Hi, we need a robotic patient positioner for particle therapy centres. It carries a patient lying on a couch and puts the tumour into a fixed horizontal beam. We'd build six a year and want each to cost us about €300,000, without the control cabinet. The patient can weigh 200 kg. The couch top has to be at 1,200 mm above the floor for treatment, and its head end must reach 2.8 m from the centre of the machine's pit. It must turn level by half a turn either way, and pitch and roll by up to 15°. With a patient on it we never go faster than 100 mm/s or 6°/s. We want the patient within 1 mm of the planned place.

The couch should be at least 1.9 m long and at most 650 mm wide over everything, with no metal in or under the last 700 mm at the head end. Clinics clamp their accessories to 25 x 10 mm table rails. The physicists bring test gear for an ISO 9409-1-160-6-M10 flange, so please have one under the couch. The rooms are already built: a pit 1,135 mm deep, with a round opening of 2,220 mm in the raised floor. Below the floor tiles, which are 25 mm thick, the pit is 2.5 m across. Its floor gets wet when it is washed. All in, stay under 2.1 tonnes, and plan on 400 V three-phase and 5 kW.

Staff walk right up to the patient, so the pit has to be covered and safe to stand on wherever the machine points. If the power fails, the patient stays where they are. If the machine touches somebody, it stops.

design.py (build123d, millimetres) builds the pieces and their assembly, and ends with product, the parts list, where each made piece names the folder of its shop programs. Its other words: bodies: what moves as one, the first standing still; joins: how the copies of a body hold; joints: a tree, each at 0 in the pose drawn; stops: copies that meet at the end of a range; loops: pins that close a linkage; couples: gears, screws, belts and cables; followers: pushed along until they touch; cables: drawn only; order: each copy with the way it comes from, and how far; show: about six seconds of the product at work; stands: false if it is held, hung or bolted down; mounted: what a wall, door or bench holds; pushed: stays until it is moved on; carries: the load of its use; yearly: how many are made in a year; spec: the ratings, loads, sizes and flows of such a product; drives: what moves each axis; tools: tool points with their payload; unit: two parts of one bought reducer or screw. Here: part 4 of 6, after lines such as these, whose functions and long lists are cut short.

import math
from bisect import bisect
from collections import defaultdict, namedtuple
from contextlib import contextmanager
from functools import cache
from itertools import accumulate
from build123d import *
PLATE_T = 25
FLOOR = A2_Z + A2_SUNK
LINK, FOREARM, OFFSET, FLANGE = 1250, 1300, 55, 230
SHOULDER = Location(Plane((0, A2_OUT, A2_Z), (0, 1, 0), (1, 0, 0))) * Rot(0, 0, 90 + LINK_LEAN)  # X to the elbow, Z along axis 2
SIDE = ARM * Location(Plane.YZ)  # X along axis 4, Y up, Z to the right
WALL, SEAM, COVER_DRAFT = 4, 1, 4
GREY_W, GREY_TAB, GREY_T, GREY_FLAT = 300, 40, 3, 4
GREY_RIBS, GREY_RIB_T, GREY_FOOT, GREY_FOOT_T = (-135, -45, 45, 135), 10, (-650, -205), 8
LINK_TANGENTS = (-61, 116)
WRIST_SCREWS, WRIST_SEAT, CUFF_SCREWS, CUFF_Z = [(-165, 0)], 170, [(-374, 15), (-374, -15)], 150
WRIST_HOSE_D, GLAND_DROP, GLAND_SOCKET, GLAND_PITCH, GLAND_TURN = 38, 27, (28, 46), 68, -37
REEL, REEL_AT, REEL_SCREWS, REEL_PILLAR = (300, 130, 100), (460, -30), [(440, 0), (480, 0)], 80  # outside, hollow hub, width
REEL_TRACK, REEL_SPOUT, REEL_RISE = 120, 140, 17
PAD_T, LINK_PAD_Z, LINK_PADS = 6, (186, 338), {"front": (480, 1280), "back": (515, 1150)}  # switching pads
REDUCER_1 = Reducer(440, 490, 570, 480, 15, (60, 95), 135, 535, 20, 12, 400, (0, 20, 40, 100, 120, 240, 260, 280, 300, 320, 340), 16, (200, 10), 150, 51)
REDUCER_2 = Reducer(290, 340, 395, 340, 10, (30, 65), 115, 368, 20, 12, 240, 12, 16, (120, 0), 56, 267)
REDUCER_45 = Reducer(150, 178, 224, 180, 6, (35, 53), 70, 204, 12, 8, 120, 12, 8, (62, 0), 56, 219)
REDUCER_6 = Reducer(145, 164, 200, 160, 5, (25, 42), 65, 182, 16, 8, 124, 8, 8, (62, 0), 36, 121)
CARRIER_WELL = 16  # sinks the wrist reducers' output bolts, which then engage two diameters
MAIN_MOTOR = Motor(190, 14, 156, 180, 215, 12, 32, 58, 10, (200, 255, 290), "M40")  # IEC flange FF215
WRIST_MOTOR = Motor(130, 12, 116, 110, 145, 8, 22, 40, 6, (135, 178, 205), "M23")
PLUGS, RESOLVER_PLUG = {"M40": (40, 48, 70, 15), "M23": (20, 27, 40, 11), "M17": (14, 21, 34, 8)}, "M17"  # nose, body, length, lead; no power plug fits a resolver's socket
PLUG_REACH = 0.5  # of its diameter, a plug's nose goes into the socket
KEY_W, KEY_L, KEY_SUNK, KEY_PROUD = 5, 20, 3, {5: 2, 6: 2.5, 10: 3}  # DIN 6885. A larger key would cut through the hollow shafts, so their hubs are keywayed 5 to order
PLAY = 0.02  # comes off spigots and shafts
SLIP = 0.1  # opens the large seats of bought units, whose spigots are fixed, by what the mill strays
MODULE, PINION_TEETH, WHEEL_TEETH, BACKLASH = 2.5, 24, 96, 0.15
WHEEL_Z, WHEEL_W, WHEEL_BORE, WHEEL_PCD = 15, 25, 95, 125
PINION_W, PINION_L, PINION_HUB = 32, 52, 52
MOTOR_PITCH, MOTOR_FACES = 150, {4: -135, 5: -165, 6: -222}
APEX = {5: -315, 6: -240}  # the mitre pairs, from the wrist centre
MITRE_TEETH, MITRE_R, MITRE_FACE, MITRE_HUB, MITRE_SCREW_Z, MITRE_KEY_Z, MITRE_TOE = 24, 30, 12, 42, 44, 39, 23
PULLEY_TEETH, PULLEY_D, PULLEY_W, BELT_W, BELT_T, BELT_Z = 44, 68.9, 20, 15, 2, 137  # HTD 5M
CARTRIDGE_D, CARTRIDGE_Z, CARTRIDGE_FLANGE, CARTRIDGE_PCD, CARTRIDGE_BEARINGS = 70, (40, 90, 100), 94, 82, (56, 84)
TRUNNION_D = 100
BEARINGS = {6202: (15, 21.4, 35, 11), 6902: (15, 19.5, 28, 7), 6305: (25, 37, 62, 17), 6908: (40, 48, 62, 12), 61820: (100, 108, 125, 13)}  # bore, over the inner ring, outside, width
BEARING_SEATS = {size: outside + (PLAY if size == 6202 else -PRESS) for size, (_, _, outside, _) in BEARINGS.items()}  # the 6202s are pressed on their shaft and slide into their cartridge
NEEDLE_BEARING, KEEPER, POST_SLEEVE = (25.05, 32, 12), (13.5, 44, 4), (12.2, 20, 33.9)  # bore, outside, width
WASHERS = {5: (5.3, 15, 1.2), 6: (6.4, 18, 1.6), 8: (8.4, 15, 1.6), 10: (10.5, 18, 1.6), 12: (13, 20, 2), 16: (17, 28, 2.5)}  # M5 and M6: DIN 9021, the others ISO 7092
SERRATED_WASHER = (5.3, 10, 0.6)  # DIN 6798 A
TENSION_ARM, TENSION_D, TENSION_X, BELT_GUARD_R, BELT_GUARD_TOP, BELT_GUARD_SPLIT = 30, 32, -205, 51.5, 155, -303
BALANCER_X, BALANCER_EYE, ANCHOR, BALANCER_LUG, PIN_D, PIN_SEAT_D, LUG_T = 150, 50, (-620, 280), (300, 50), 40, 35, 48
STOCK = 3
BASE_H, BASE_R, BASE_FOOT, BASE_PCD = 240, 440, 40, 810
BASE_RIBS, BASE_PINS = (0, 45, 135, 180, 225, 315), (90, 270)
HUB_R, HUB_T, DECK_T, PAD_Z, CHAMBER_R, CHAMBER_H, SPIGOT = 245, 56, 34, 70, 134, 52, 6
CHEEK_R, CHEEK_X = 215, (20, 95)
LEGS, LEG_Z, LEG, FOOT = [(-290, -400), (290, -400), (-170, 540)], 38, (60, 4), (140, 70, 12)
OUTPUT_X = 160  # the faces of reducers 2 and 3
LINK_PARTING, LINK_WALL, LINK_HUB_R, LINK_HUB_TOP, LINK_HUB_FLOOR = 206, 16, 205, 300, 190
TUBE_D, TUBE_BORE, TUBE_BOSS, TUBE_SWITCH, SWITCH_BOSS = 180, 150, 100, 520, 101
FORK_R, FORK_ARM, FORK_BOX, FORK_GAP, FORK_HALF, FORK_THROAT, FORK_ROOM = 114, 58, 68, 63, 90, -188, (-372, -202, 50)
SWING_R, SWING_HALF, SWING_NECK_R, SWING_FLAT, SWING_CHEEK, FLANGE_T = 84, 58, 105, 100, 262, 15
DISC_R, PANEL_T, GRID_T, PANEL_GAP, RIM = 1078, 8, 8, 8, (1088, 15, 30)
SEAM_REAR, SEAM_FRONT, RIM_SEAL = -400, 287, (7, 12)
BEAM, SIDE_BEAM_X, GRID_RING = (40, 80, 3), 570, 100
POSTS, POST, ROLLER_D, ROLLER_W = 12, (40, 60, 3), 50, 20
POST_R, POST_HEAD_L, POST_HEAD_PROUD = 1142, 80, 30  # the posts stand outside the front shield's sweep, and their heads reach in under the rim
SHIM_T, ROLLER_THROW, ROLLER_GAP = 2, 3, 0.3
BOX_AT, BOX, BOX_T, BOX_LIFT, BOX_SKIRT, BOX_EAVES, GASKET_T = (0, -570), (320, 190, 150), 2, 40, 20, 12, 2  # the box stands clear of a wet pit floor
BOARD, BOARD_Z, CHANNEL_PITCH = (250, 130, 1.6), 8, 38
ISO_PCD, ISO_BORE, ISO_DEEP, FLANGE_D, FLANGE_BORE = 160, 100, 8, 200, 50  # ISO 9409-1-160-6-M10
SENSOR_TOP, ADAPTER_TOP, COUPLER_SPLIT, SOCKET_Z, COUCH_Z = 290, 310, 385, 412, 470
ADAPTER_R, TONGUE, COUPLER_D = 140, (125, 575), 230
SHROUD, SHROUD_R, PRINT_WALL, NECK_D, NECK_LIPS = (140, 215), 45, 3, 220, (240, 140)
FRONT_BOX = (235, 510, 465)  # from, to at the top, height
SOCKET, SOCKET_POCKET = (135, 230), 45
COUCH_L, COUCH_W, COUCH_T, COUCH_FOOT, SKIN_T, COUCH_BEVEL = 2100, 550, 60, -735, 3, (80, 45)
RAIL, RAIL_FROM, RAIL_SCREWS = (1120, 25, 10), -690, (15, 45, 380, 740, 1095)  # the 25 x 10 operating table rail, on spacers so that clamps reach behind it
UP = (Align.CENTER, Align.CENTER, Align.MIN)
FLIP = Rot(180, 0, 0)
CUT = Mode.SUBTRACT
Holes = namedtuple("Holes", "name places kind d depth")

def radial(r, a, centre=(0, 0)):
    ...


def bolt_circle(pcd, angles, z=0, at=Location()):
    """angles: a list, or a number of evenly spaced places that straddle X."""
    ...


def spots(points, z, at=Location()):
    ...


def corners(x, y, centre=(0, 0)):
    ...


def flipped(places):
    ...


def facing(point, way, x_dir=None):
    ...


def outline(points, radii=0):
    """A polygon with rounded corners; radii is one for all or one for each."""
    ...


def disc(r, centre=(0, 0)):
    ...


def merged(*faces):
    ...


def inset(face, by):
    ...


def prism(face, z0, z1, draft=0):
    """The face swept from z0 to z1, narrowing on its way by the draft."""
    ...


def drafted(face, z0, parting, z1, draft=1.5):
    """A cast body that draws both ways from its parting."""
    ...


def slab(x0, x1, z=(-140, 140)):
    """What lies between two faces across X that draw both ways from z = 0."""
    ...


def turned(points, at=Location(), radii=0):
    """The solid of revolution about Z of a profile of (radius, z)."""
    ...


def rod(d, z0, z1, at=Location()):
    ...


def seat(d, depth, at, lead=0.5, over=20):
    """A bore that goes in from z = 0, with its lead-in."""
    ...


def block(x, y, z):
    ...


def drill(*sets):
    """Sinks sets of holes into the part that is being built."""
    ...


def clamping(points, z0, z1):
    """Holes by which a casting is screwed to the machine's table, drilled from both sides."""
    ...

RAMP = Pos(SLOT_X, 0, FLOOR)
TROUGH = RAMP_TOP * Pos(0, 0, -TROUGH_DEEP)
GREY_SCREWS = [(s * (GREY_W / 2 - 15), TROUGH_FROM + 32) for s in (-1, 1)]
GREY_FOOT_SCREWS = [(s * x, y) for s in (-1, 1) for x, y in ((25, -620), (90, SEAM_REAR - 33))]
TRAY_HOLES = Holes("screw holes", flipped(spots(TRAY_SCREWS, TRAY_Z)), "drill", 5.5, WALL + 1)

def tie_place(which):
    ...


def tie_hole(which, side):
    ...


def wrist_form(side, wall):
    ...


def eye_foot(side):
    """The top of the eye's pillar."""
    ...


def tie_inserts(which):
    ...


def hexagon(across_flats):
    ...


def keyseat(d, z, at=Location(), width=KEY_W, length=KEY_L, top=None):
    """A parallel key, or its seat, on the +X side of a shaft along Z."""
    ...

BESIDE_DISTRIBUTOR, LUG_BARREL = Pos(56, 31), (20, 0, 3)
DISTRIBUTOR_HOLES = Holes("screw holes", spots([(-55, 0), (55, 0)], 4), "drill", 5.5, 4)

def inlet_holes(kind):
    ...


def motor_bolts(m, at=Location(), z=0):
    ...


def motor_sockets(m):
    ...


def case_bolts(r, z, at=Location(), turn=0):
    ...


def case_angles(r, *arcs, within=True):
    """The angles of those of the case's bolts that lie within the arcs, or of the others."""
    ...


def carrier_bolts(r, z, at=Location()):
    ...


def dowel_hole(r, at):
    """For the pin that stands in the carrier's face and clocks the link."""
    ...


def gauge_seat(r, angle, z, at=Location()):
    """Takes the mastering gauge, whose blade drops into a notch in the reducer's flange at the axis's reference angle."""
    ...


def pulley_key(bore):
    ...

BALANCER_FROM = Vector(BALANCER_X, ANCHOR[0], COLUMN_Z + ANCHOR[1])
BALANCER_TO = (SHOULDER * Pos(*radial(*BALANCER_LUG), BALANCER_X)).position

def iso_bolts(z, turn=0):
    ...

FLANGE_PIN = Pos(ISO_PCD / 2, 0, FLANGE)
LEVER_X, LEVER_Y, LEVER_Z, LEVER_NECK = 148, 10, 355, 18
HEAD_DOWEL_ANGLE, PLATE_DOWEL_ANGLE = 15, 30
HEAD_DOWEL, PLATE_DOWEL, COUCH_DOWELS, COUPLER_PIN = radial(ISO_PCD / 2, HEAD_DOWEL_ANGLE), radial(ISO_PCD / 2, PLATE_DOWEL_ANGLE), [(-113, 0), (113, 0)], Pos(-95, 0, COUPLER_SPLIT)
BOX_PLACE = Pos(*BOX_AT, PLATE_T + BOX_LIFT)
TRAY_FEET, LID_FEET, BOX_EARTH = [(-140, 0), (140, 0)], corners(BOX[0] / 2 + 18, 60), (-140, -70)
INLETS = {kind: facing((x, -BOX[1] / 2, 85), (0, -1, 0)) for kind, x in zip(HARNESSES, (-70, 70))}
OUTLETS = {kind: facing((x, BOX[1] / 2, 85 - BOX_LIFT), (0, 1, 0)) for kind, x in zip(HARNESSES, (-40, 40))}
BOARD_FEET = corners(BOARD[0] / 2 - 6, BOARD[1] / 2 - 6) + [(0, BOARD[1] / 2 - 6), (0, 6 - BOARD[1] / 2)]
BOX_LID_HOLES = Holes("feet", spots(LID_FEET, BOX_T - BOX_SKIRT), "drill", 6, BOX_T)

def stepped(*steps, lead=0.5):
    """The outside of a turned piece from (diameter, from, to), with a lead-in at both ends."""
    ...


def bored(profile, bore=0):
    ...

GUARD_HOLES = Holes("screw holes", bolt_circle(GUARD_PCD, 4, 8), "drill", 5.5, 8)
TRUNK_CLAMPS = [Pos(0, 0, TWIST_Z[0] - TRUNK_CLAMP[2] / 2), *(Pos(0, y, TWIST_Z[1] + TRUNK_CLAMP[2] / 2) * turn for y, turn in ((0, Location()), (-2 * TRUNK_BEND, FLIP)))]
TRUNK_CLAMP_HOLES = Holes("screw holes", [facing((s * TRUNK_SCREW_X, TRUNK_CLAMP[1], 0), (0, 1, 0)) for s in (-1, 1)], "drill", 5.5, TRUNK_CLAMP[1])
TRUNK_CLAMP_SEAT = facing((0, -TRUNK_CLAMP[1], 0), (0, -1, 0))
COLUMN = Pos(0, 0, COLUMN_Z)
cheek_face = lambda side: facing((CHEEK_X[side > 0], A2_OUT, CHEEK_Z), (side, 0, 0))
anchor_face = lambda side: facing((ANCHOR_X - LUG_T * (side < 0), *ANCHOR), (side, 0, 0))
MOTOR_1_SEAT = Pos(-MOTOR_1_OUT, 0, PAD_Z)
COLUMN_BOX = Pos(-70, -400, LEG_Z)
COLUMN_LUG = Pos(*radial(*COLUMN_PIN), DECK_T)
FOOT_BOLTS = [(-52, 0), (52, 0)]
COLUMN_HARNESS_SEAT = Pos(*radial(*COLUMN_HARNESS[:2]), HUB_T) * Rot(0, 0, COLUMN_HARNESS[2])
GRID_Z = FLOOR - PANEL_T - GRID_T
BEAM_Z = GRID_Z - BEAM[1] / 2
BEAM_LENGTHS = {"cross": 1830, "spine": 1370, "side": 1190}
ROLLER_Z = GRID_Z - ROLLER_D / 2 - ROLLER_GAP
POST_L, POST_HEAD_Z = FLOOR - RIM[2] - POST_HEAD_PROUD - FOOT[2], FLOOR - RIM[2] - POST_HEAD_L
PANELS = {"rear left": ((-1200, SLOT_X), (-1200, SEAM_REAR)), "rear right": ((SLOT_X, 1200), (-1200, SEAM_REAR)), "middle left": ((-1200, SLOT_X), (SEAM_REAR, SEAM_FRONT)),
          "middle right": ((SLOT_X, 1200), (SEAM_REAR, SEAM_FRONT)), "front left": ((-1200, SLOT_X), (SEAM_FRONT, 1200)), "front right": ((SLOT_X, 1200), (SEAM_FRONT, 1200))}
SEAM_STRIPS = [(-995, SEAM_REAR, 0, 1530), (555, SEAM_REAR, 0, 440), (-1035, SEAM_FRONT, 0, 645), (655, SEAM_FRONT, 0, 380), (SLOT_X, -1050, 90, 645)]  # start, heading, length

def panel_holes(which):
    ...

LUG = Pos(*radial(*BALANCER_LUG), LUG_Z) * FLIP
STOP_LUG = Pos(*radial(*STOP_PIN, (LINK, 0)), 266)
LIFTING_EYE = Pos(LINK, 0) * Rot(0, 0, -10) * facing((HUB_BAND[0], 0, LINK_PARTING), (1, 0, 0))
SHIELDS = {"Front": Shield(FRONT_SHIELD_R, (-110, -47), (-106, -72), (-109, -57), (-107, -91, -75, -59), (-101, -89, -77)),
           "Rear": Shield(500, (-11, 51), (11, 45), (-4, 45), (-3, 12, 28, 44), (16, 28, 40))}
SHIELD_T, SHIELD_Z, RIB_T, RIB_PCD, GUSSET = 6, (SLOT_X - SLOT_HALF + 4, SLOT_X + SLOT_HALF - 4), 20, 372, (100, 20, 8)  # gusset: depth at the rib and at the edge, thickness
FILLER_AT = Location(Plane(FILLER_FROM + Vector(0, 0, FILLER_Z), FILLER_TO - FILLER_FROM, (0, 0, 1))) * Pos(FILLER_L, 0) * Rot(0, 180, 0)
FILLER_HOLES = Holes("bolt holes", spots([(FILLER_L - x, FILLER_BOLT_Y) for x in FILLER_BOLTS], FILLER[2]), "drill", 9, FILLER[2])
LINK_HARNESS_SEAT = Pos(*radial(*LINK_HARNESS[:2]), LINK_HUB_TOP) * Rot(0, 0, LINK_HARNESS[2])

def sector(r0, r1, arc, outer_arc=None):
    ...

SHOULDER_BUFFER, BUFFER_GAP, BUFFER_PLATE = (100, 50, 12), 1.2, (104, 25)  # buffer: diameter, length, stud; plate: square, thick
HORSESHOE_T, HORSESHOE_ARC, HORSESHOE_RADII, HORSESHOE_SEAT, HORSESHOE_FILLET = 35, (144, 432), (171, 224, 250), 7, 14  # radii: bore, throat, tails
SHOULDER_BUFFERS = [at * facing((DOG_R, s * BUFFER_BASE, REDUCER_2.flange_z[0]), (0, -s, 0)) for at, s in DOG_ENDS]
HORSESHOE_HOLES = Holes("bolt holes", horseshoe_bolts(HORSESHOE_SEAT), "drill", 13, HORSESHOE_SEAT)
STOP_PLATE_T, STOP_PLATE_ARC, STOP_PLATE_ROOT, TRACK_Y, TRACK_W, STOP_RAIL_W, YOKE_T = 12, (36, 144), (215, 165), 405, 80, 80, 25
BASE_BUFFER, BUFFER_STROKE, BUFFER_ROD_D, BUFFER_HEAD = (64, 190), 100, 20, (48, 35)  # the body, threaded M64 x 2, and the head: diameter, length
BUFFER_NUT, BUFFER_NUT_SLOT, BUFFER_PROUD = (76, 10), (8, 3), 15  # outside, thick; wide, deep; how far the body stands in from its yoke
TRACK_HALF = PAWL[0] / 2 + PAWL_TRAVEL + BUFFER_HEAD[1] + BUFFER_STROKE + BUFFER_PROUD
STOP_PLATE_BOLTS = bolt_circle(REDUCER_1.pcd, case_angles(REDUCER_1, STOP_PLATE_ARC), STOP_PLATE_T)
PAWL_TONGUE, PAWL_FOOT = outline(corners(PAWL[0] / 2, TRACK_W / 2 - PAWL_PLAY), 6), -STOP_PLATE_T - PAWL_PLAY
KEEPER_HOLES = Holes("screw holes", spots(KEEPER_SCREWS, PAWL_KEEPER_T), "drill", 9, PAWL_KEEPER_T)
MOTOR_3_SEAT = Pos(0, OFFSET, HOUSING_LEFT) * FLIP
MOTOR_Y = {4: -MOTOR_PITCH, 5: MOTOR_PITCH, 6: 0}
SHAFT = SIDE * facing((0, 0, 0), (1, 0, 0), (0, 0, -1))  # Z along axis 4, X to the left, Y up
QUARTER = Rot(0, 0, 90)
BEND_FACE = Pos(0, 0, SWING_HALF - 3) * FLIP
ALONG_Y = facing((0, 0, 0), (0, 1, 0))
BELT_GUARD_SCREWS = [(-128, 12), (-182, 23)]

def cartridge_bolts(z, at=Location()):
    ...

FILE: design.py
def make_belt_guard(axis, end=False):
    """Keeps fingers from a wrist belt, and braces the wrist shell's standoff"""
    plan = merged(outline(corners(BELT_GUARD_R - APEX[axis] / 2, BELT_GUARD_R, (APEX[axis] / 2, 0)), BELT_GUARD_R - 1), outline(corners(38, 38, (TENSION_X + 17, -38)), 18))
    plan = inset(inset(plan, -6), 6)
    with BuildPart() as p:
        for wall, mode in ((0, Mode.ADD), (PRINT_WALL, CUT)):
            form = prism(inset(plan, wall), FORK_HALF, BELT_GUARD_TOP - wall)
            add(form.fillet(16 - wall, form.edges().group_by(Axis.Z)[-1]), mode=mode)
        add([rod(17, FORK_HALF, BELT_GUARD_TOP, Pos(*at)) for at in BELT_GUARD_SCREWS])
        add([rod(d, 0, z) for d, z in ([(228, 117.5), (184, 127)] if axis == 5 else [(130, FORK_HALF + 2)])], mode=CUT)
        drill(Holes("screw wells", spots(BELT_GUARD_SCREWS, BELT_GUARD_TOP), "flat", 11, BELT_GUARD_TOP - FORK_HALF - 4), Holes("screw holes", spots(BELT_GUARD_SCREWS, FORK_HALF + 4), "drill", 5.5, 4),
              Holes("standoff hole", spots(WRIST_SCREWS, BELT_GUARD_TOP), "drill", 12, PRINT_WALL))
        # The longer guard's end, a low wall under the shell's cuff, is bonded on to fit the printer
        kept = [(-400, 0), (BELT_GUARD_SPLIT, 0), (BELT_GUARD_SPLIT, 146), (-335, 138), (-400, 138)] if end else corners(200, 200, (BELT_GUARD_SPLIT + 200, 0))
        extrude(Plane.XZ * outline(kept), 100, both=True, mode=Mode.INTERSECT)
    return p.part


TURN_FACE = ALONG_Y * Pos(0, 0, FLANGE - FLANGE_T)
SWING_TOP = TURN_FACE * Pos(0, 0, -REDUCER_6.flange_z[1])
SWING_HOLES = [Holes("carrier threads", flipped(carrier_bolts(REDUCER_45, 0, BEND_FACE)), "tap", 8, CARRIER_WELL + 2), dowel_hole(REDUCER_45, BEND_FACE), Holes("reducer 6 threads", case_bolts(REDUCER_6, 0, SWING_TOP), "tap", 8, 20),
               Holes("trunnion threads", cartridge_bolts(SWING_HALF, FLIP), "tap", 5, 15)]
SWING_CLAMP_HOLES = clamping(corners(77, 7, (0, 123)), -SWING_HALF - STOCK, SWING_HALF + STOCK)
SWING_DEEP_HOLES = Holes("cartridge threads", cartridge_bolts(CARTRIDGE_Z[1], ALONG_Y), "tap", 5, 12)
SWING_GAUGE_SEAT = gauge_seat(SWING_R, 0, 0)


def swing_casting(a):
    top = SWING_TOP.position.Y
    with BuildPart() as p:
        add(drafted(outline([(-SWING_R, -SWING_R), (SWING_R, -SWING_R), (SWING_R, 145), (-SWING_R, 145)], [SWING_R - 1, SWING_R - 1, 4, 4]), -SWING_HALF - STOCK, 0, SWING_HALF + STOCK))
        neck = turned([(0, 116), (56, 118), (SWING_NECK_R, 143), (SWING_NECK_R, top + 2 * a), (0, top + 2 * a)], ALONG_Y, [0, 0, 6, 0, 0])
        room = [prism(disc(SWING_CHEEK / 2), s * (SWING_HALF + STOCK), s * SWING_NECK_R, -1.5) for s in (-1, 1)]
        add((neck & QUARTER * slab(0, top + a + 2, (-SWING_FLAT, SWING_FLAT))).cut(*room))
    return p.part


def swing_core():
    across = turned([(0, -120), (29, -120), (32, -40), (43, -38), (43, 36), (0, 36)], radii=[0, 0, 0, 4, 6, 0])
    return across.fuse(turned([(0, 0), (31, 0), (31, 93), (48, 93), (48, 151), (77, 151), (77, 240), (0, 243)], ALONG_Y))


def make_swing_housing():
    with BuildPart() as p:
        add(swing_casting(0))
        add(swing_core(), mode=CUT)
        add([rod(SWING_CHEEK - 2, s * SWING_HALF, s * SWING_NECK_R) for s in (-1, 1)], mode=CUT)
        add([seat(REDUCER_45.carrier + SLIP, 3, Pos(0, 0, SWING_HALF), over=1), seat(CARTRIDGE_D, 22, Pos(0, 0, -SWING_HALF) * FLIP)], mode=CUT)
        add([seat(REDUCER_6.spigot + SLIP, 25, SWING_TOP), rod(102, CARTRIDGE_Z[1], 160, ALONG_Y), rod(CARTRIDGE_D, 20, 100, ALONG_Y)], mode=CUT)
        drill(*SWING_HOLES, SWING_DEEP_HOLES, SWING_GAUGE_SEAT, SWING_CLAMP_HOLES)
    return p.part


CARTRIDGE_PROFILE = stepped((CARTRIDGE_D - 3 * PLAY, *CARTRIDGE_Z[:2]), (CARTRIDGE_FLANGE, *CARTRIDGE_Z[1:]))
CLIP_Z, CLIP_GROOVE, CARTRIDGE_BORE, CARTRIDGE_RECESS = CARTRIDGE_BEARINGS[1] + 11, (37, 1.6), 30, 52
CARTRIDGE_HOLES = [Holes("screw holes", cartridge_bolts(CARTRIDGE_Z[2]), "drill", 5.5, 10), Holes("driver hole", [facing((CARTRIDGE_D / 2, 0, MITRE_SCREW_Z + 1), (1, 0, 0))], "drill", 7, 13)]


def make_bearing_cartridge():
    """Carries a mitre gear's shaft in two 6202 bearings; four alike."""
    with BuildPart() as p:
        add(bored(CARTRIDGE_PROFILE, CARTRIDGE_BORE))
        add([seat(BEARING_SEATS[6202], CARTRIDGE_Z[2] - CARTRIDGE_BEARINGS[0], Pos(0, 0, CARTRIDGE_Z[2])), rod(MITRE_HUB + 4, 0, CARTRIDGE_RECESS), rod(CLIP_GROOVE[0], CLIP_Z, CLIP_Z + CLIP_GROOVE[1])], mode=CUT)
        drill(*CARTRIDGE_HOLES)
    return p.part


MITRE_SHAFT_PROFILE = stepped((15, 24, CARTRIDGE_BEARINGS[0] + 11), (20, CARTRIDGE_BEARINGS[0] + 11, CARTRIDGE_BEARINGS[1]), (15, CARTRIDGE_BEARINGS[1], BELT_Z + 13))


def make_mitre_shaft():
    with BuildPart() as p:
        add(bored(MITRE_SHAFT_PROFILE))
        add([keyseat(15, z) for z in (MITRE_KEY_Z, BELT_Z)], mode=CUT)
    return p.part


TRUNNION_PROFILE = stepped((TRUNNION_D, SWING_HALF, FORK_HALF - 7), (106, FORK_HALF - 7, FORK_HALF))
TRUNNION_HOLES = Holes("screw holes", cartridge_bolts(FORK_HALF), "drill", 5.5, FORK_HALF - SWING_HALF)


def make_trunnion():
    with BuildPart() as p:
        add(bored(TRUNNION_PROFILE))
        add(seat(CARTRIDGE_D, 40, Pos(0, 0, FORK_HALF)), mode=CUT)
        drill(TRUNNION_HOLES)
    return p.part


# ======== Flange, adapter and couch
FLANGE_PROFILE = stepped((FLANGE_D, FLANGE - FLANGE_T - 4, FLANGE), lead=1)
FLANGE_HOLES = [Holes("counterbores", carrier_bolts(REDUCER_6, FLANGE), "flat", 14, 9), Holes("bolt holes", carrier_bolts(REDUCER_6, FLANGE - 9), "drill", 9, FLANGE_T - 9),
                Holes("tool threads", iso_bolts(FLANGE), "tap through", 10, FLANGE_T + 4), Holes("tool dowel hole", [FLANGE_PIN], "ream", 10, 10),
                Holes("carrier dowel hole", [Pos(*radial(*REDUCER_6.dowel), FLANGE)], "ream", 8, FLANGE_T + 1)]
FLANGE_GAUGE_SEAT = gauge_seat(FLANGE_D / 2, 90, FLANGE - 9)


def make_tool_flange():
    with BuildPart() as p:
        add(bored(FLANGE_PROFILE, FLANGE_BORE))
        add([seat(ISO_BORE, ISO_DEEP, Pos(0, 0, FLANGE)), seat(REDUCER_6.carrier + SLIP, 4, Pos(0, 0, FLANGE - FLANGE_T - 4) * FLIP)], mode=CUT)
        drill(*FLANGE_HOLES, FLANGE_GAUGE_SEAT)
    return p.part


ADAPTER_T = ADAPTER_TOP - SENSOR_TOP
ADAPTER_PLAN = outline([(-ADAPTER_R, -ADAPTER_R), (ADAPTER_R, -ADAPTER_R), (ADAPTER_R, 200), (TONGUE[0], 240), TONGUE, (-TONGUE[0], TONGUE[1]), (-TONGUE[0], 240), (-ADAPTER_R, 200)], [130, 130, 30, 30, 12, 12, 30, 30])
SHROUD_SCREWS = {-1: [radial(128, a) for a in (215, 270, 325)], 1: [(-100, 100), (100, 100), (0, 180)]}
NECK_SCREW_PCD = 244
FRONT_BOX_SCREWS = [(s * 108, y) for s in (-1, 1) for y in (252, 500)]
GUARD_SCREWS, GUARD_T = [(95, 165), (122, 165)], 18
AMPLIFIER = Pos(0, 380, ADAPTER_TOP)
HOSE_ENTRY, LEAD_ENTRY = (-10, 275), (-78, 300)
GLAND, GLAND_MOUTH = Pos(*HOSE_ENTRY, SENSOR_TOP) * Rot(0, 0, GLAND_TURN) * Rot(180, 0, 0), facing((0, 0, GLAND_DROP), (1, 0, 0))
GLAND_HOLES = Holes("screw holes", bolt_circle(GLAND_PITCH, (-90, 90), 6), "drill", 5.5, 6)
ADAPTER_HOLES = [Holes("counterbores", iso_bolts(ADAPTER_TOP, 30), "flat", 18, 11), Holes("sensor bolt holes", iso_bolts(ADAPTER_TOP - 11, 30), "drill", 11, ADAPTER_T - 11), Holes("coupler threads", iso_bolts(ADAPTER_TOP), "tap through", 10, ADAPTER_T),
                 Holes("cover threads", spots(SHROUD_SCREWS[-1] + SHROUD_SCREWS[1] + GUARD_SCREWS, ADAPTER_TOP) + bolt_circle(NECK_SCREW_PCD, (0, 120, 240), ADAPTER_TOP) + spots([(-55, 0), (55, 0)], 0, AMPLIFIER), "tap through", 5, ADAPTER_T),
                 Holes("box screw holes", spots(FRONT_BOX_SCREWS, ADAPTER_TOP), "drill", 5.5, ADAPTER_T), Holes("cable holes", spots([HOSE_ENTRY, LEAD_ENTRY], ADAPTER_TOP), "drill", 22, ADAPTER_T),
                 Holes("gland threads", bolt_circle(GLAND_PITCH, (GLAND_TURN - 90, GLAND_TURN + 90), ADAPTER_TOP, Pos(HOSE_ENTRY)), "tap through", 5, ADAPTER_T),
                 Holes("dowel hole", spots([HEAD_DOWEL], ADAPTER_TOP), "ream", 10, ADAPTER_T + 3)]


def make_adapter_plate():
    with BuildPart() as p:
        add(prism(ADAPTER_PLAN, SENSOR_TOP, ADAPTER_TOP))
        add(seat(ISO_BORE, ADAPTER_T, Pos(0, 0, ADAPTER_TOP)), mode=CUT)
        drill(*ADAPTER_HOLES)
    return p.part


NECK_HOLES = Holes("screw holes", flipped(bolt_circle(NECK_SCREW_PCD, (0, 120, 240), SENSOR_TOP - 4)), "drill", 5.5, 4)
NECK_SLANT = (NECK_LIPS[1] - NECK_LIPS[0]) / NECK_D
NECK_SEAM, NECK_LAP_T, NECK_LAP_Z = 18, 5, (214, 238, 263)
NECK_LAP_HOLES = Holes("lap holes", [Rot(0, 0, NECK_SEAM - 6) * facing((NECK_D / 2, 0, z), (1, 0, 0)) for z in NECK_LAP_Z], "drill", 3.4, PRINT_WALL)
NECK_INSERTS = Holes("insert holes", [q * Pos(0, 0, -PRINT_WALL - NECK_LAP_T) * FLIP for q in NECK_LAP_HOLES.places], "drill", 4, NECK_LAP_T)


def make_neck_shroud():
    with BuildPart() as p:
        r = NECK_D / 2
        add(turned([(r - PRINT_WALL, 120), (r, 120), (r, SENSOR_TOP - 4), (r + 20, SENSOR_TOP - 4), (r + 20, SENSOR_TOP), (r - PRINT_WALL, SENSOR_TOP)], radii=[0, 0, 4, 0, 0, 0]))
        split(bisect_by=Plane((0, 0, sum(NECK_LIPS) / 2), z_dir=(0, -NECK_SLANT, 1)))
        add(rod(14, 0, NECK_D, facing((0, 0, 272), (0, 1, 0))), mode=CUT)
        add(prism(sector(r - PRINT_WALL - NECK_LAP_T + 0.1, r - 1, (NECK_SEAM - 11, NECK_SEAM + 3)), NECK_LAP_Z[0] - 8, SENSOR_TOP))  # the lap behind its seam
        add(Rot(0, 0, NECK_SEAM) * block((r - SEAM, r + 1), (-SEAM / 2, SEAM / 2), (0, SENSOR_TOP - 8)), mode=CUT)
        drill(NECK_HOLES, NECK_LAP_HOLES, NECK_INSERTS)
    return p.part


def make_coupler_shroud(end):
    """end: -1 the rear half, 1 the front half. The coupler's lever lies in a window on the right."""
    with BuildPart() as p:
        plan = outline(corners(*SHROUD), SHROUD_R)
        add(prism(plan, ADAPTER_TOP, SOCKET_Z - 1))
        fillet(p.edges().group_by(Axis.Z)[0], 4)
        add([prism(inset(plan, PRINT_WALL), ADAPTER_TOP + 4, SOCKET_Z), rod(COUPLER_D + 4, ADAPTER_TOP, SOCKET_Z)], mode=CUT)
        extrude(Plane.YZ.offset(100) * outline(corners(118, 32, (-72, LEVER_Z)), 26), 60, mode=CUT)
        extrude(Plane.XZ.offset(SHROUD[1] - 10) * outline(corners(25, 2.5, (49, SOCKET_Z - 9)), 2), 20, mode=CUT)  # the slot in the rear face
        add(block((-200, 200), (end * SEAM / 2, end * 300), (0, 500)), mode=Mode.INTERSECT)
        drill(Holes("screw holes", spots(SHROUD_SCREWS[end], ADAPTER_TOP + 4), "drill", 5.5, 4))
    return p.part


def make_front_box():
    """Covers the load sensor's amplifier on the adapter's tongue."""
    y0, y1, top = FRONT_BOX
    with BuildPart() as p:
        extrude(Plane.YZ * outline([(y0, ADAPTER_TOP), (TONGUE[1], ADAPTER_TOP), (TONGUE[1], ADAPTER_TOP + 24), (y1, top), (y0, top)]), TONGUE[0], both=True)
        fillet([e for e in p.edges() if e.center().Z > ADAPTER_TOP + 1], 8)
        offset(amount=-PRINT_WALL, openings=p.faces().sort_by(Axis.Z)[0])
        add([block((x - math.copysign(8, x), math.copysign(TONGUE[0] - 1, x)), (y - 8, y + 8), (ADAPTER_TOP, ADAPTER_TOP + 16)) for x, y in FRONT_BOX_SCREWS])
        drill(Holes("insert holes", flipped(spots(FRONT_BOX_SCREWS, ADAPTER_TOP)), "drill", 6, 12))
    return p.part


def make_hose_guard():
    """A finger under the adapter that keeps the hose off the couch."""
    with BuildPart() as p:
        z = SENSOR_TOP
        side = outline([(85, z), (145, z), (145, z + 18), (205, z + 14), (205, z - 45), (200, z - 55), (200, 170), (190, 170), (186, z - 50), (178, z - GUARD_T), (85, z - GUARD_T)], [0, 0, 4, 20, 5, 5, 4, 4, 10, 18, 3])
        extrude(Plane.XZ.offset(-GUARD_SCREWS[0][1]) * side, 11, both=True)
        drill(Holes("screw holes", spots(GUARD_SCREWS, z), "drill", 5.5, GUARD_T))
    return p.part


EYES = {1: facing((143, 72, 193), (-0.6, 0.8, 0.1)), -1: facing((-15, 106, -199), (1, 0.15, 0))}
EYE, EYE_BOSS, EYE_FLOOR, EYE_SOCKET = (42, 60, 48), 32, 8, 20  # bore, outside, length
HORN_RIM_R = 1
EYE_SLEEVE = (10.5, 15, EYE_FLOOR)  # takes the screw's preload off the plastic


def make_hose_clamp(side):
    """An eye through which the wrist hose slides. Its boss reaches through the wrist shell and sits on the hexagon of a steel pillar."""
    (bore, outside, length), eye, foot = EYE, EYES[side], eye_foot(side)
    with BuildPart() as p:
        add(turned(corners((outside - bore) / 4, length / 2, ((outside + bore) / 4, 0)), eye, 4))
        if side > 0:
            add(Solid.make_loft([Wire.make_circle(r, Plane(at, z_dir=(0.5, 0.2, 1))) for r, at in ((30, (100, 46, 132)), (15, (130, 58, 178)))]))
        else:
            root, tip = (foot * Pos(0, 0, 6)).position, eye.position + Vector(0, -20, 10)
            add(rod(22, 0, (tip - root).length, facing(root, tuple(tip - root), (0, 0, 1))))
        add([rod(bore, -length, length, eye), wrist_form(side, -0.5)], mode=CUT)
        add(turned([(0, -EYE_SOCKET), (EYE_BOSS / 2, -EYE_SOCKET), (EYE_BOSS / 2, 20), (0, 20)], foot, [0, 1, 2, 0]))
        add([foot * prism(hexagon(20.3), -EYE_SOCKET, 0), rod(EYE_SLEEVE[1] + 0.3, 0, EYE_FLOOR, foot), rod(22, EYE_FLOOR, 30, foot)], mode=CUT)
        if side > 0:  # the rim with which the horn runs out on the shell
            fillet([e for e in p.edges() if e.bounding_box().min.Z < foot.position.Z - EYE_SOCKET - 1], HORN_RIM_R)
    return p.part


REEL_MOUTH = Rot(0, 0, -REEL_RISE) * facing((0, REEL_TRACK, 30), (1, 0, 0))
REEL_PLACE = Pos(*REEL_AT, -TUBE_BOSS - REEL_PILLAR) * FLIP
REEL_HOLES = Holes("screw holes", spots([(x - REEL_AT[0], REEL_AT[1] - y) for x, y in REEL_SCREWS], EYE_FLOOR), "drill", 11, EYE_FLOOR)


def make_hose_reel():
    """The spring drum inside grips the hose's end, and passes its lead on by a wound band. Only the case is drawn"""
    outside, hub, wide = REEL
    with BuildPart() as p:
        add(turned([(0, 0), (outside / 2, 0), (outside / 2, wide), (hub / 2, wide), (hub / 2, EYE_FLOOR), (0, EYE_FLOOR)], radii=[0, 4, 20, 8, 0, 0]))
        add(turned([(0, 0), (26, 0), (26, REEL_SPOUT), (0, REEL_SPOUT)], REEL_MOUTH, [0, 0, 4, 0]))
        drill(REEL_HOLES)
    return p.part


def make_hose_gland():
    """An elbow. Its collet grips the hose's corrugations and lets it swivel, and a rubber insert grips the lead."""
    floor, mouth = GLAND_SOCKET
    with BuildPart() as p:
        extrude(outline(corners(20, GLAND_PITCH / 2 + 8), 12), 6)
        add([turned([(0, 0), (26, 0), (26, 2 * GLAND_DROP + 8), (0, 2 * GLAND_DROP + 8)], radii=[0, 0, 10, 0]), turned([(0, 0), (24, 0), (24, mouth), (0, mouth)], GLAND_MOUTH, [0, 0, 3, 0])])
        add([rod(WRIST_HOSE_D, floor, mouth, GLAND_MOUTH), rod(28, 0, floor, GLAND_MOUTH), rod(32, 6, GLAND_DROP + 16), rod(6, 0, 6)], mode=CUT)
        drill(GLAND_HOLES)
    return p.part


SOCKET_PLAN = outline(corners(*SOCKET), 70)
SOCKET_POCKETS = [outline(corners(88, 45, (0, s * 160)), 25) for s in (-1, 1)]
COUCH_BOLTS = corners(113, 150) + corners(113, 70)
SOCKET_PIN = Pos(*PLATE_DOWEL, SOCKET_Z) * Rot(0, 0, PLATE_DOWEL_ANGLE) * FLIP
SOCKET_HOLES = [Holes("counterbores", iso_bolts(COUCH_Z, 30), "flat", 18, 38), Holes("bolt holes", iso_bolts(COUCH_Z - 38, 30), "drill", 11, 20), Holes("couch threads", spots(COUCH_BOLTS, COUCH_Z), "tap", 10, 24),
                Holes("dowel holes", spots(COUCH_DOWELS, COUCH_Z), "pin", 10, 25), Holes("hole for the diamond pin", [SOCKET_PIN], "ream", 10, 10)]


def make_couch_socket():
    with BuildPart() as p:
        add(prism(SOCKET_PLAN, SOCKET_Z, COUCH_Z))
        add([rod(ISO_BORE, SOCKET_Z, COUCH_Z), *(prism(f, COUCH_Z - SOCKET_POCKET, COUCH_Z) for f in SOCKET_POCKETS)], mode=CUT)
        drill(*SOCKET_HOLES)
    return p.part


# A sandwich of carbon fibre skins on rigid foam. The skins are bought plate, bonded to the cores and to a laminate frame that takes the bolts and is only a rim in the beam
COUCH_PLAN = outline(corners(COUCH_W / 2, COUCH_L / 2, (0, COUCH_FOOT + COUCH_L / 2)), 14)
COUCH_SPLIT = COUCH_T - SKIN_T
CORE_Z, CORE_FROM, RAIL_WALL, BEAM_WALL, BEAM_FROM = SKIN_T, SOCKET[1] + 15, 25, 8, 440
head_core_half = [(COUCH_W / 2 - RAIL_WALL, CORE_FROM), (COUCH_W / 2 - RAIL_WALL, BEAM_FROM), (COUCH_W / 2 - BEAM_WALL, BEAM_FROM + 40), (COUCH_W / 2 - BEAM_WALL, COUCH_FOOT + COUCH_L - BEAM_WALL)]
CORE_PLANS = {"leg": outline(corners(COUCH_W / 2 - RAIL_WALL, 197.5, (0, -CORE_FROM - 197.5)), 30), "head": outline(head_core_half + [(-x, y) for x, y in head_core_half[::-1]], 12)}
COUCH_HOLES = [Holes("counterbores", spots(COUCH_BOLTS, COUCH_SPLIT), "flat", 20, 27), Holes("bolt holes", spots(COUCH_BOLTS, 30), "drill", 11, 30), Holes("dowel holes", flipped(spots(COUCH_DOWELS, SKIN_T)), "pin", 10, 14)]
RAIL_Z = 36
RAIL_THREADS = Holes("rail threads", [facing((s * COUCH_W / 2, RAIL_FROM + y, RAIL_Z), (s, 0, 0)) for s in (1, -1) for y in RAIL_SCREWS], "tap", 6, 17)


def make_couch_shell():
    with BuildPart() as p:
        add(prism(COUCH_PLAN, SKIN_T, COUCH_SPLIT))
        extrude(Plane.YZ * outline([(COUCH_FOOT, 0), (COUCH_FOOT + COUCH_BEVEL[0], 0), (COUCH_FOOT, COUCH_BEVEL[1])]), COUCH_W, both=True, mode=CUT)
        add([prism(f, CORE_Z, COUCH_T) for f in CORE_PLANS.values()], mode=CUT)
        drill(*COUCH_HOLES, RAIL_THREADS)
    return p.part


def make_couch_core(which):
    with BuildPart() as p:
        add(prism(inset(CORE_PLANS[which], 0.2), CORE_Z, COUCH_SPLIT))
    return p.part

def make_couch_skin():
    with BuildPart() as p:
        extrude(COUCH_PLAN, SKIN_T)
        drill(Holes("bolt wells", spots(COUCH_BOLTS, SKIN_T), "drill", 20, SKIN_T))
    return p.part


def make_couch_underskin():
    with BuildPart() as p:
        extrude(COUCH_PLAN, SKIN_T)
        split(bisect_by=Plane.ZX.offset(COUCH_FOOT + COUCH_BEVEL[0]))
        drill(Holes("bolt and dowel holes", spots(COUCH_BOLTS + COUCH_DOWELS, SKIN_T), "drill", 11, SKIN_T))
    return p.part


RAIL_HOLES = Holes("screw holes", spots([(x - RAIL[0] / 2, 0) for x in RAIL_SCREWS], RAIL[2]), "sink", 6.6, RAIL[2])


def make_side_rail():
    with BuildPart() as p:
        Box(*RAIL, align=UP)
        drill(RAIL_HOLES)
    return p.part


# ======== Where each copy sits, on which body, and in what order it goes in
# Cap screws are of grade 10.9. They and the set screws go in with medium thread locker; gears are packed with grease.
PLACES, BODIES, JOINS, STEPS = defaultdict(list), defaultdict(list), [], [[]]
ABOVE, BELOW, RIGHT, LEFT = Vector(0, 0, 1), Vector(0, 0, -1), Vector(1, 0, 0), Vector(-1, 0, 0)
AHEAD, WRIST_UP = Plane(SIDE).x_dir, Plane(SIDE).y_dir


def out_of(at):
    return Plane(at).z_dir


def place(name, body, at):
    PLACES[name].append(at)
    BODIES[body].append(f"{name}-{len(PLACES[name])}")
    return BODIES[body][-1]


def step(copies, way):
    """way: a move or a list of moves from the place outward (a bare direction counts as 60 mm), or "wound" for an endless belt, which in truth goes on with its second pulley"""
    how = {"in_place": way} if isinstance(way, str) else {"path": way} if isinstance(way, list) else {"from": way.normalized(), "travel": way.length if way.length > 2 else 60}
    STEPS[-1].append({"put": copies, **(how if STEPS[-1] else {})})
    return copies


def put(name, body, places, way=60, **joins):
    """Copies come in along their own Z if the way is only a length. joins: weld=[copies], and so on."""
    alike = defaultdict(list)
    for at in places if isinstance(places, list) else [places]:
        alike[tuple(round(v, 6) for v in out_of(at))].append(place(name, body, at))
    copies = [c for own, some in alike.items() for c in step(some, Vector(own) * way if isinstance(way, int) else way)]
    JOINS.extend([c, other, kind] for kind, others in joins.items() for other in others for c in copies)
    return copies


def screws(name, body, places):
    return put(name, body, places, int(name.rpartition("x")[2]) + 5)


@contextmanager
def group(name, way):
    STEPS.append([])
    yield
    STEPS[-2].append({"group": name, "steps": STEPS.pop()})
    step([f"@{name}"], way)


def bolts(size, body, places):
    return screws(f"Cap screw {size}", body, places)


def bolts_on_washers(m, length, body, places):
    put(f"Washer M{m}", body, places)
    bolts(f"M{m}x{length}", body, [at * Pos(0, 0, WASHERS[m][2]) for at in places])


def bolts_round(m, length, body, places):
    """Round a tube or a leg they go in one by one."""
    for at in places:
        bolts_on_washers(m, length, body, [at])


def buttons(size, body, at, *sets):
    return screws(f"Button screw {size}", body, [at * q for h in sets for q in h.places])


def countersunk(size, body, at, holes):
    return screws(f"Countersunk screw {size}", body, [at * q for q in holes.places])


def bearing(size, housing, shaft, at, way):
    return step([place(f"Bearing {size} outer ring", housing, at), place(f"Bearing {size} inner ring", shaft, at)], way)


def reducer(axis, case, carrier, drive, way):
    """case, carrier, drive: the body and the place of each part."""
    kind = "Wrist reducer" if axis in (4, 5) else f"Reducer {axis}"
    return step([place(f"{kind} case", *case), place(f"{kind} carrier", *carrier), place(f"Reducer {axis} input", *drive)], way)


def motor(axis, body, turn=0):
    kind, at = "Main motor" if axis < 4 else "Wrist motor", MOTORS[axis]
    DRIVEN_BY[axis] = step([place(f"{kind} stator", body, at), place(f"{kind} rotor", f"rotor {axis}", at * Rot(0, 0, turn)), place(f"{kind} brake", body, at), place(f"{kind} resolver", body, at)], out_of(at) * -80)[:2]


def bolt_motor(axis, body, length):
    m = MAIN_MOTOR if axis < 4 else WRIST_MOTOR
    places = flipped(motor_bolts(m, MOTORS[axis], -m.flange_t))
    if m is WRIST_MOTOR:
        bolts_on_washers(m.m, length, body, places)
    else:
        bolts(f"M{m.m}x{length}", body, places)
    for size, socket in motor_sockets(m).items():
        put(f"Plug {size}", body, MOTORS[axis] * socket, [out_of(MOTORS[axis]) * (PLUG_REACH * PLUGS[size][0] + 4), Plane(MOTORS[axis]).x_dir * 60])


def key(body, at, d, z):
    put("Key", body, at * Pos(d / 2, 0, z), Plane(at).x_dir * 6)


def set_screw(body, at, d, hub, z, width=KEY_W):
    put("Set screw M5x6", body, at * facing((d / 2 + KEY_PROUD[width] + 6, 0, z), (1, 0, 0)), int(hub - d) // 2)


def pulley(bore, body, at, way=30):
    copy, = put(f"Pulley bore {bore}", body, at, way)
    set_screw(body, at, bore, PULLEY_D + 4, 0, pulley_key(bore))
    PULLEYS[body] = copy


def mitre_gear(bore, body, at, way):
    MITRES[body], = put(f"Mitre gear bore {bore}", body, at, way)
    set_screw(body, at, bore, CARTRIDGE_D, MITRE_SCREW_Z)


def cartridge(housing, shaft, at, size):
    SPINDLES[shaft] = at
    with group(f"{shaft} cartridge", out_of(at) * 170):
        sleeve = put("Bearing cartridge", housing, at)
        with group(f"{shaft} spindle", out_of(at) * 90):
            spindle = put("Mitre shaft", shaft, at)
            for z, s in zip(CARTRIDGE_BEARINGS, (-1, 1)):
                outer, inner = bearing(6202, housing, shaft, at * Pos(0, 0, z), out_of(at) * s * 70)
                JOINS.append([inner, *spindle, "press"])
                if s < 0:
                    put("Cartridge spacer", housing, at * Pos(0, 0, z + BEARINGS[6202][3]), 100)
            for z in (MITRE_KEY_Z, BELT_Z):
                key(shaft, at, 15, z)
        put("Circlip", housing, at * Pos(0, 0, CLIP_Z), snap=sleeve)
        mitre_gear(15, shaft, at, -out_of(at))
    bolts(size, housing, cartridge_bolts(CARTRIDGE_Z[2], at))


def earth(body, at):
    """The serrated washer bites through the paint."""
    put("Serrated washer", body, at)
    put("Earth lug", body, at * Pos(0, 0, SERRATED_WASHER[2]))
    screws("Button screw M5x12", body, at * Pos(0, 0, SERRATED_WASHER[2] + 1))


def collision_switch_at(body, at):
    with group(f"collision switch {len(PLACES['Collision switch']) + 1}", out_of(at)):
        put("Collision switch", body, at)
        put("Lock nut M8", body, at, -out_of(at))


def shield(which, way):
    s = SHIELDS[which]
    with group(f"{which.lower()} shield", way):
        drum = put(f"{which} shield", "link arm", SHOULDER)
        rib = put(f"{which} shield rib", "link arm", SHOULDER * Pos(0, 0, LINK_HUB_TOP), weld=drum)
        put("Shield gusset", "link arm", [SHOULDER * Rot(0, 0, a) * facing((s.r - SHIELD_T, -GUSSET[2] / 2, LINK_HUB_TOP), (0, 1, 0), (0, 0, -1)) for a in s.gussets], LEFT * 240, weld=drum + rib)
    bolts_on_washers(10, 45, "link arm", bolt_circle(RIB_PCD, s.bolts, LINK_HUB_TOP + RIB_T, SHOULDER))


def seam_tie(which, body, frame, side):
    """The tie goes in behind the right shell, before the left one."""
    if side > 0:
        with group(f"{which} seam tie", LEFT):
            at = frame * tie_place(which)
            put("Insert M4", body, [at * q for q in tie_inserts(which).places], press=put(f"{which.title()} seam tie", body, at))
    countersunk("M4x12", body, frame, tie_hole(which, side))


def distributor(name, body, at):
    put(name, body, at)
    buttons("M5x12", body, at, DISTRIBUTOR_HOLES)


def trunk_clamp(body, at):
    for half in (at * FLIP, at):
        put("Trunk clamp", body, half, Plane(at).y_dir)
    bolts("M5x55", body, [at * q for q in TRUNK_CLAMP_HOLES.places])


def balancer_pin(body, at):
    put("Balancer pin", body, at, [out_of(at) * 170, ABOVE * 900])
    put("Keeper washer", body, at * Pos(0, 0, -LUG_T) * FLIP, [out_of(at) * -200, ABOVE * 900])
    bolts("M12x25", body, at * Pos(0, 0, -LUG_T - KEEPER[2]) * FLIP)


DRIVEN_BY, PULLEYS, MITRES, SPINDLES, REDUCERS = {}, {}, {}, {}, {}
MOTORS = {1: COLUMN * MOTOR_1_SEAT * Rot(0, 0, -90) * FLIP, 2: COLUMN * cheek_face(-1) * FLIP * Rot(0, 0, 180), 3: SIDE * MOTOR_3_SEAT * FLIP, **{k: SHAFT * Pos(0, y, MOTOR_FACES[k]) for k, y in MOTOR_Y.items()}}

# ---- Pit
put("Foundation plate", "pit", Location())
put("Trunk bridge", "pit", TRUNK_CLAMPS[0] * TRUNK_CLAMP_SEAT, ABOVE, weld=["Foundation plate-1"])
trunk_clamp("pit", TRUNK_CLAMPS[0])
put("Dowel 20x50", "pit", bolt_circle(BASE_PCD, BASE_PINS[:1]), press=["Foundation plate-1"])
put("Diamond pin 20", "pit", Rot(0, 0, BASE_PINS[1]) * Pos(BASE_PCD / 2, 0, PLATE_T), press=["Foundation plate-1"])
put("Base", "pit", Pos(0, 0, PLATE_T))
screws("Hexagon bolt M24x60", "pit", bolt_circle(BASE_PCD, 8, PLATE_T + BASE_FOOT - 4))
put("Standoff 40", "pit", spots(TRAY_FEET, -BOX_LIFT, BOX_PLACE))
put("Standoff 20", "pit", spots(LID_FEET, -BOX_LIFT, BOX_PLACE))
with group("connector box", ABOVE):
    box = put("Connector box", "pit", BOX_PLACE)
    put("Board standoff", "pit", spots(BOARD_FEET, 0, BOX_PLACE), BELOW, press=box)
    put("Resolver board", "pit", BOX_PLACE * Pos(0, 0, BOARD_Z))
    screws("Button screw M3x8", "pit", spots(BOARD_FEET, BOARD_Z + BOARD[2], BOX_PLACE))
    for kind, inlet in INLETS.items():
        put(f"{kind} grommet", "pit", BOX_PLACE * OUTLETS[kind], snap=box)
        put(f"{kind} inlet", "pit", BOX_PLACE * inlet)
        buttons("M5x12", "pit", BOX_PLACE * inlet, inlet_holes(kind))
        put("Nut M5", "pit", [BOX_PLACE * inlet * q * Pos(0, 0, -4 - BOX_T) * FLIP for q in inlet_holes(kind).places], [Vector(0, 30, 0), ABOVE * 120])
    earth("pit", BOX_PLACE * Pos(*BOX_EARTH, BOX_T))
    put("Nut M5", "pit", BOX_PLACE * Pos(BOX_EARTH) * FLIP)
    put("Box gasket", "pit", BOX_PLACE, "wound", glue=box)
screws("Button screw M5x12", "pit", spots(TRAY_FEET, BOX_T, BOX_PLACE))
put("Box lid", "pit", BOX_PLACE)
buttons("M5x12", "pit", BOX_PLACE, BOX_LID_HOLES)

# ---- Axis 1
REDUCERS[1] = reducer(1, ("pit", COLUMN), ("column", COLUMN), ("wheel 1", COLUMN), ABOVE)
STOP_PLATE = COLUMN * Pos(0, 0, -REDUCER_1.flange_z[0])
PAWL_AT = STOP_PLATE * Pos(0, TRACK_Y, STOP_PLATE_T)
TRACK_ENDS = [PAWL_AT * facing((s * TRACK_HALF, 0, -STOP_PLATE_T / 2), (s, 0, 0), (0, s, 0)) for s in (-1, 1)]
bolts("M12x55", "pit", bolt_circle(REDUCER_1.pcd, case_angles(REDUCER_1, STOP_PLATE_ARC, within=False), 0, STOP_PLATE))
with group("trailing stop", ABOVE):
    yokes = put("Stop yoke", "pit", TRACK_ENDS, weld=put("Stop plate", "pit", STOP_PLATE))
    put("Stop rail", "pit", STOP_PLATE * Pos(0, TRACK_Y + (TRACK_W + STOP_RAIL_W) / 2), weld=yokes)
    for k, at in enumerate(TRACK_ENDS):  # the nuts go on with thread locker
        with group(f"base buffer {k + 1}", out_of(at) * 200):
            put("Base buffer", "pit", at * Pos(0, 0, -BUFFER_PROUD))
            put("Buffer nut", "pit", at * Pos(0, 0, YOKE_T), BASE_BUFFER[1])
        put("Buffer nut", "pit", at * FLIP, [out_of(at) * -170, ABOVE * 90])
    put("Stop pawl", "stop pawl", PAWL_AT)
    put("Pawl keeper", "stop pawl", PAWL_AT * Pos(0, 0, PAWL_FOOT) * FLIP)
    bolts("M8x35", "stop pawl", [PLACES["Pawl keeper"][0] * q for q in KEEPER_HOLES.places])
bolts("M12x70", "pit", [STOP_PLATE * q for q in STOP_PLATE_BOLTS])
put("Wheel", "wheel 1", COLUMN * Pos(0, 0, WHEEL_Z))
bolts("M8x40", "wheel 1", bolt_circle(WHEEL_PCD, 6, WHEEL_Z + WHEEL_W, COLUMN))
column = put("Column", "column", COLUMN)
bolts("M16x80", "column", carrier_bolts(REDUCER_1, HUB_T - 2, COLUMN))
put("Column stop pin", "column", COLUMN * COLUMN_LUG, 90, press=column)
put("Cable tube", "column", COLUMN * Pos(0, 0, PAD_Z))
buttons("M5x16", "column", COLUMN * Pos(0, 0, PAD_Z), GUARD_HOLES)
with group("motor 1", ABOVE * 100):
    motor(1, "column", 180 / PINION_TEETH)
    pinion_at = MOTORS[1] * Rot(0, 0, 180 / PINION_TEETH) * Pos(0, 0, MAIN_MOTOR.shaft_l - PINION_L)
    put("Pinion", "rotor 1", pinion_at)
    set_screw("rotor 1", pinion_at, MAIN_MOTOR.shaft, PINION_HUB, 10, MAIN_MOTOR.key)
bolt_motor(1, "column", 30)
distributor("Distributor", "column", COLUMN * COLUMN_BOX)
earth("column", COLUMN * COLUMN_BOX * BESIDE_DISTRIBUTOR)
put("Harness clamp", "column", COLUMN * COLUMN_HARNESS_SEAT)

# ---- Axis 2
REDUCERS[2] = reducer(2, ("column", COLUMN * cheek_face(1) * Pos(0, 0, REDUCER_2.flange_z[1])), ("link arm", SHOULDER * Pos(0, 0, OUTPUT_X)), ("rotor 2", MOTORS[2] * Pos(0, 0, OUTPUT_X - CHEEK_X[0])), RIGHT)
HORSESHOE = PLACES["Reducer 2 case"][0] * Pos(0, 0, -REDUCER_2.flange_z[0])
bolts("M12x55", "column", bolt_circle(REDUCER_2.pcd, case_angles(REDUCER_2, HORSESHOE_ARC, within=False), 0, HORSESHOE))
with group("horseshoe", RIGHT):
    horseshoe = put("Shoulder stop", "column", HORSESHOE)
    put("Buffer plate", "column", [HORSESHOE * q * Pos(0, 0, -BUFFER_PLATE[1]) for q in SHOULDER_BUFFERS], weld=horseshoe)
    put("Shoulder buffer", "column", [HORSESHOE * q for q in SHOULDER_BUFFERS])
bolts("M12x60", "column", [HORSESHOE * q for q in HORSESHOE_HOLES.places])
motor(2, "column")
bolt_motor(2, "column", 30)
BALANCER = Location(Plane(BALANCER_FROM, BALANCER_TO - BALANCER_FROM, RIGHT))
step([place("Balancer cylinder", "balancer", BALANCER), place("Balancer rod", "balancer rod", BALANCER)], RIGHT * 120)
balancer_pin("column", COLUMN * anchor_face(1))

# ---- Rim, rollers and the frame of the floor disc
POST_PLACES = [Rot(0, 0, 360 * k / POSTS) * Pos(POST_R, 0, 0) for k in range(POSTS)]
ROLLERS = [at * facing((-1.5 * POST[0], 0, ROLLER_Z), (-1, 0, 0)) for at in POST_PLACES]
posts = [put("Post", "pit", at * Pos(0, 0, FOOT[2]), weld=put("Foot plate", "pit", at * QUARTER)) for at in POST_PLACES]
heads = [put("Post head", "pit", at * Pos(-POST[0], 0, POST_HEAD_Z), weld=post)[0] for at, post in zip(POST_PLACES, posts)]
for at, head in zip(ROLLERS, heads):
    put("Post sleeve", "pit", at * Pos(0, 0, POST[2] - POST[0]), ABOVE, weld=[head])
rim = [put("Pit rim", "pit", Pos(0, 0, FLOOR - RIM[2]) * Rot(0, 0, 360 * k / POSTS), weld=(2 * heads)[k:k + POSTS // 2 + 1])[0] for k in (0, POSTS // 2)]
for name in ("Outer rim seal", "Inner rim seal"):
    put(name, "pit", Pos(0, 0, FLOOR - RIM_SEAL[1]), glue=rim)
for k, at in enumerate(ROLLERS):
    step([place("Roller stud", "pit", at), place("Roller", f"roller {k + 1}", at * Pos(ROLLER_THROW, 0))], [out_of(at) * 60, ABOVE * 120])
    put("Nut M12", "pit", at * Pos(0, 0, -POST[0]) * FLIP)
put("Leg shim", "column", spots(LEGS, LEG_Z, COLUMN))
with group("disc frame", ABOVE):
    grid = put("Disc grid", "column", Pos(0, 0, GRID_Z))
    cross_beam = put("Cross beam", "column", facing((-BEAM_LENGTHS["cross"] / 2, SEAM_REAR, BEAM_Z), (1, 0, 0)), BELOW, weld=grid)
    forward = lambda x: facing((x, SEAM_REAR + BEAM[0] / 2, BEAM_Z), (0, 1, 0))
    put("Side beam", "column", [forward(s * SIDE_BEAM_X) for s in (-1, 1)], BELOW, weld=grid + cross_beam)
    spine = put("Spine beam", "column", forward(LEGS[2][0]), BELOW, weld=grid + cross_beam)
    put("Trunk outrigger", "column", [at * TRUNK_CLAMP_SEAT for at in TRUNK_CLAMPS[1:]], BELOW, weld=spine)
    for leg, beam in zip(LEGS, (cross_beam, cross_beam, spine)):
        put("Foot plate", "column", COLUMN * Pos(*leg, LEG_Z + SHIM_T), BELOW, weld=put("Leg", "column", COLUMN * Pos(*leg, LEG_Z + SHIM_T + FOOT[2]), BELOW, weld=beam))
bolts_round(12, 35, "column", [q for leg in LEGS for q in spots(FOOT_BOLTS, LEG_Z + SHIM_T + FOOT[2], COLUMN * Pos(*leg))])
for at in TRUNK_CLAMPS[1:]:
    trunk_clamp("column", at)

# ---- Link arm and counterbalance
with group("link", [RIGHT * 105, ABOVE * 1000]):
    link_arm = put("Link arm", "link arm", SHOULDER)
    put("Stop pin", "link arm", SHOULDER * STOP_LUG, 160, press=link_arm)
    put("Eye bolt", "link arm", SHOULDER * LIFTING_EYE)
    shield("Rear", [RIGHT * 2, Plane(SHOULDER).y_dir * 300])
bolts_on_washers(16, 60, "link arm", carrier_bolts(REDUCER_2, LINK_HUB_FLOOR, SHOULDER))
put("Harness clamp", "link arm", SHOULDER * LINK_HARNESS_SEAT)
balancer_pin("link arm", SHOULDER * LUG)
shield("Front", [RIGHT * 2, Vector(0, -45, 80), ABOVE * 60, RIGHT * 30, ABOVE * 900])
tray = put("Link inner shell", "link arm", SHOULDER, [LEFT * 275, Plane(SHOULDER).x_dir * 400])
buttons("M5x12", "link arm", SHOULDER, TRAY_HOLES)
for edge, angle in zip(LINK_PADS, LINK_TANGENTS):
    put(f"Link {edge} pad", "link arm", SHOULDER, Plane(SHOULDER).y_dir * math.copysign(30, angle) + Plane(SHOULDER).x_dir * 5, glue=tray)
put("Slot filler", "link arm", SHOULDER * FILLER_AT)
bolts_on_washers(8, 25, "link arm", [SHOULDER * FILLER_AT * q for q in FILLER_HOLES.places])

# ---- Floor panels and ramp
for which in PANELS:
    put(f"Floor panel {which}", "column", Pos(0, 0, FLOOR - PANEL_T))
    countersunk("M6x16", "column", Pos(0, 0, FLOOR - PANEL_T), panel_holes(which)[0])
for x, y, heading, length in SEAM_STRIPS:
    put(f"Seam strip {length}", "column", Pos(x, y, FLOOR - PANEL_T) * Rot(0, 0, heading), glue=grid)
with group("panel frame", [ABOVE * 5, Vector(0, -900, 0)]):
    foot = put("Panel foot", "column", RAMP)
    put("Panel rib", "column", [RAMP * facing((x - GREY_RIB_T / 2, 0, 0), (1, 0, 0)) for x in GREY_RIBS], ABOVE, weld=foot)
bolts("M6x25", "column", spots(GREY_FOOT_SCREWS, GREY_FOOT_T, RAMP))
put("Ramp", "column", RAMP, [ABOVE * 5, Vector(0, -900, 0)])
put("Grey panel", "column", RAMP * TROUGH, [Vector(0, -60, 98), Vector(0, -80, 26), Vector(0, -700, 0)])
screws("Button screw M5x20", "column", spots(GREY_SCREWS, GREY_T, RAMP * TROUGH))
put("Ramp strip", "column", RAMP * Pos(0, 0, WALL), Vector(0, -1, 0))
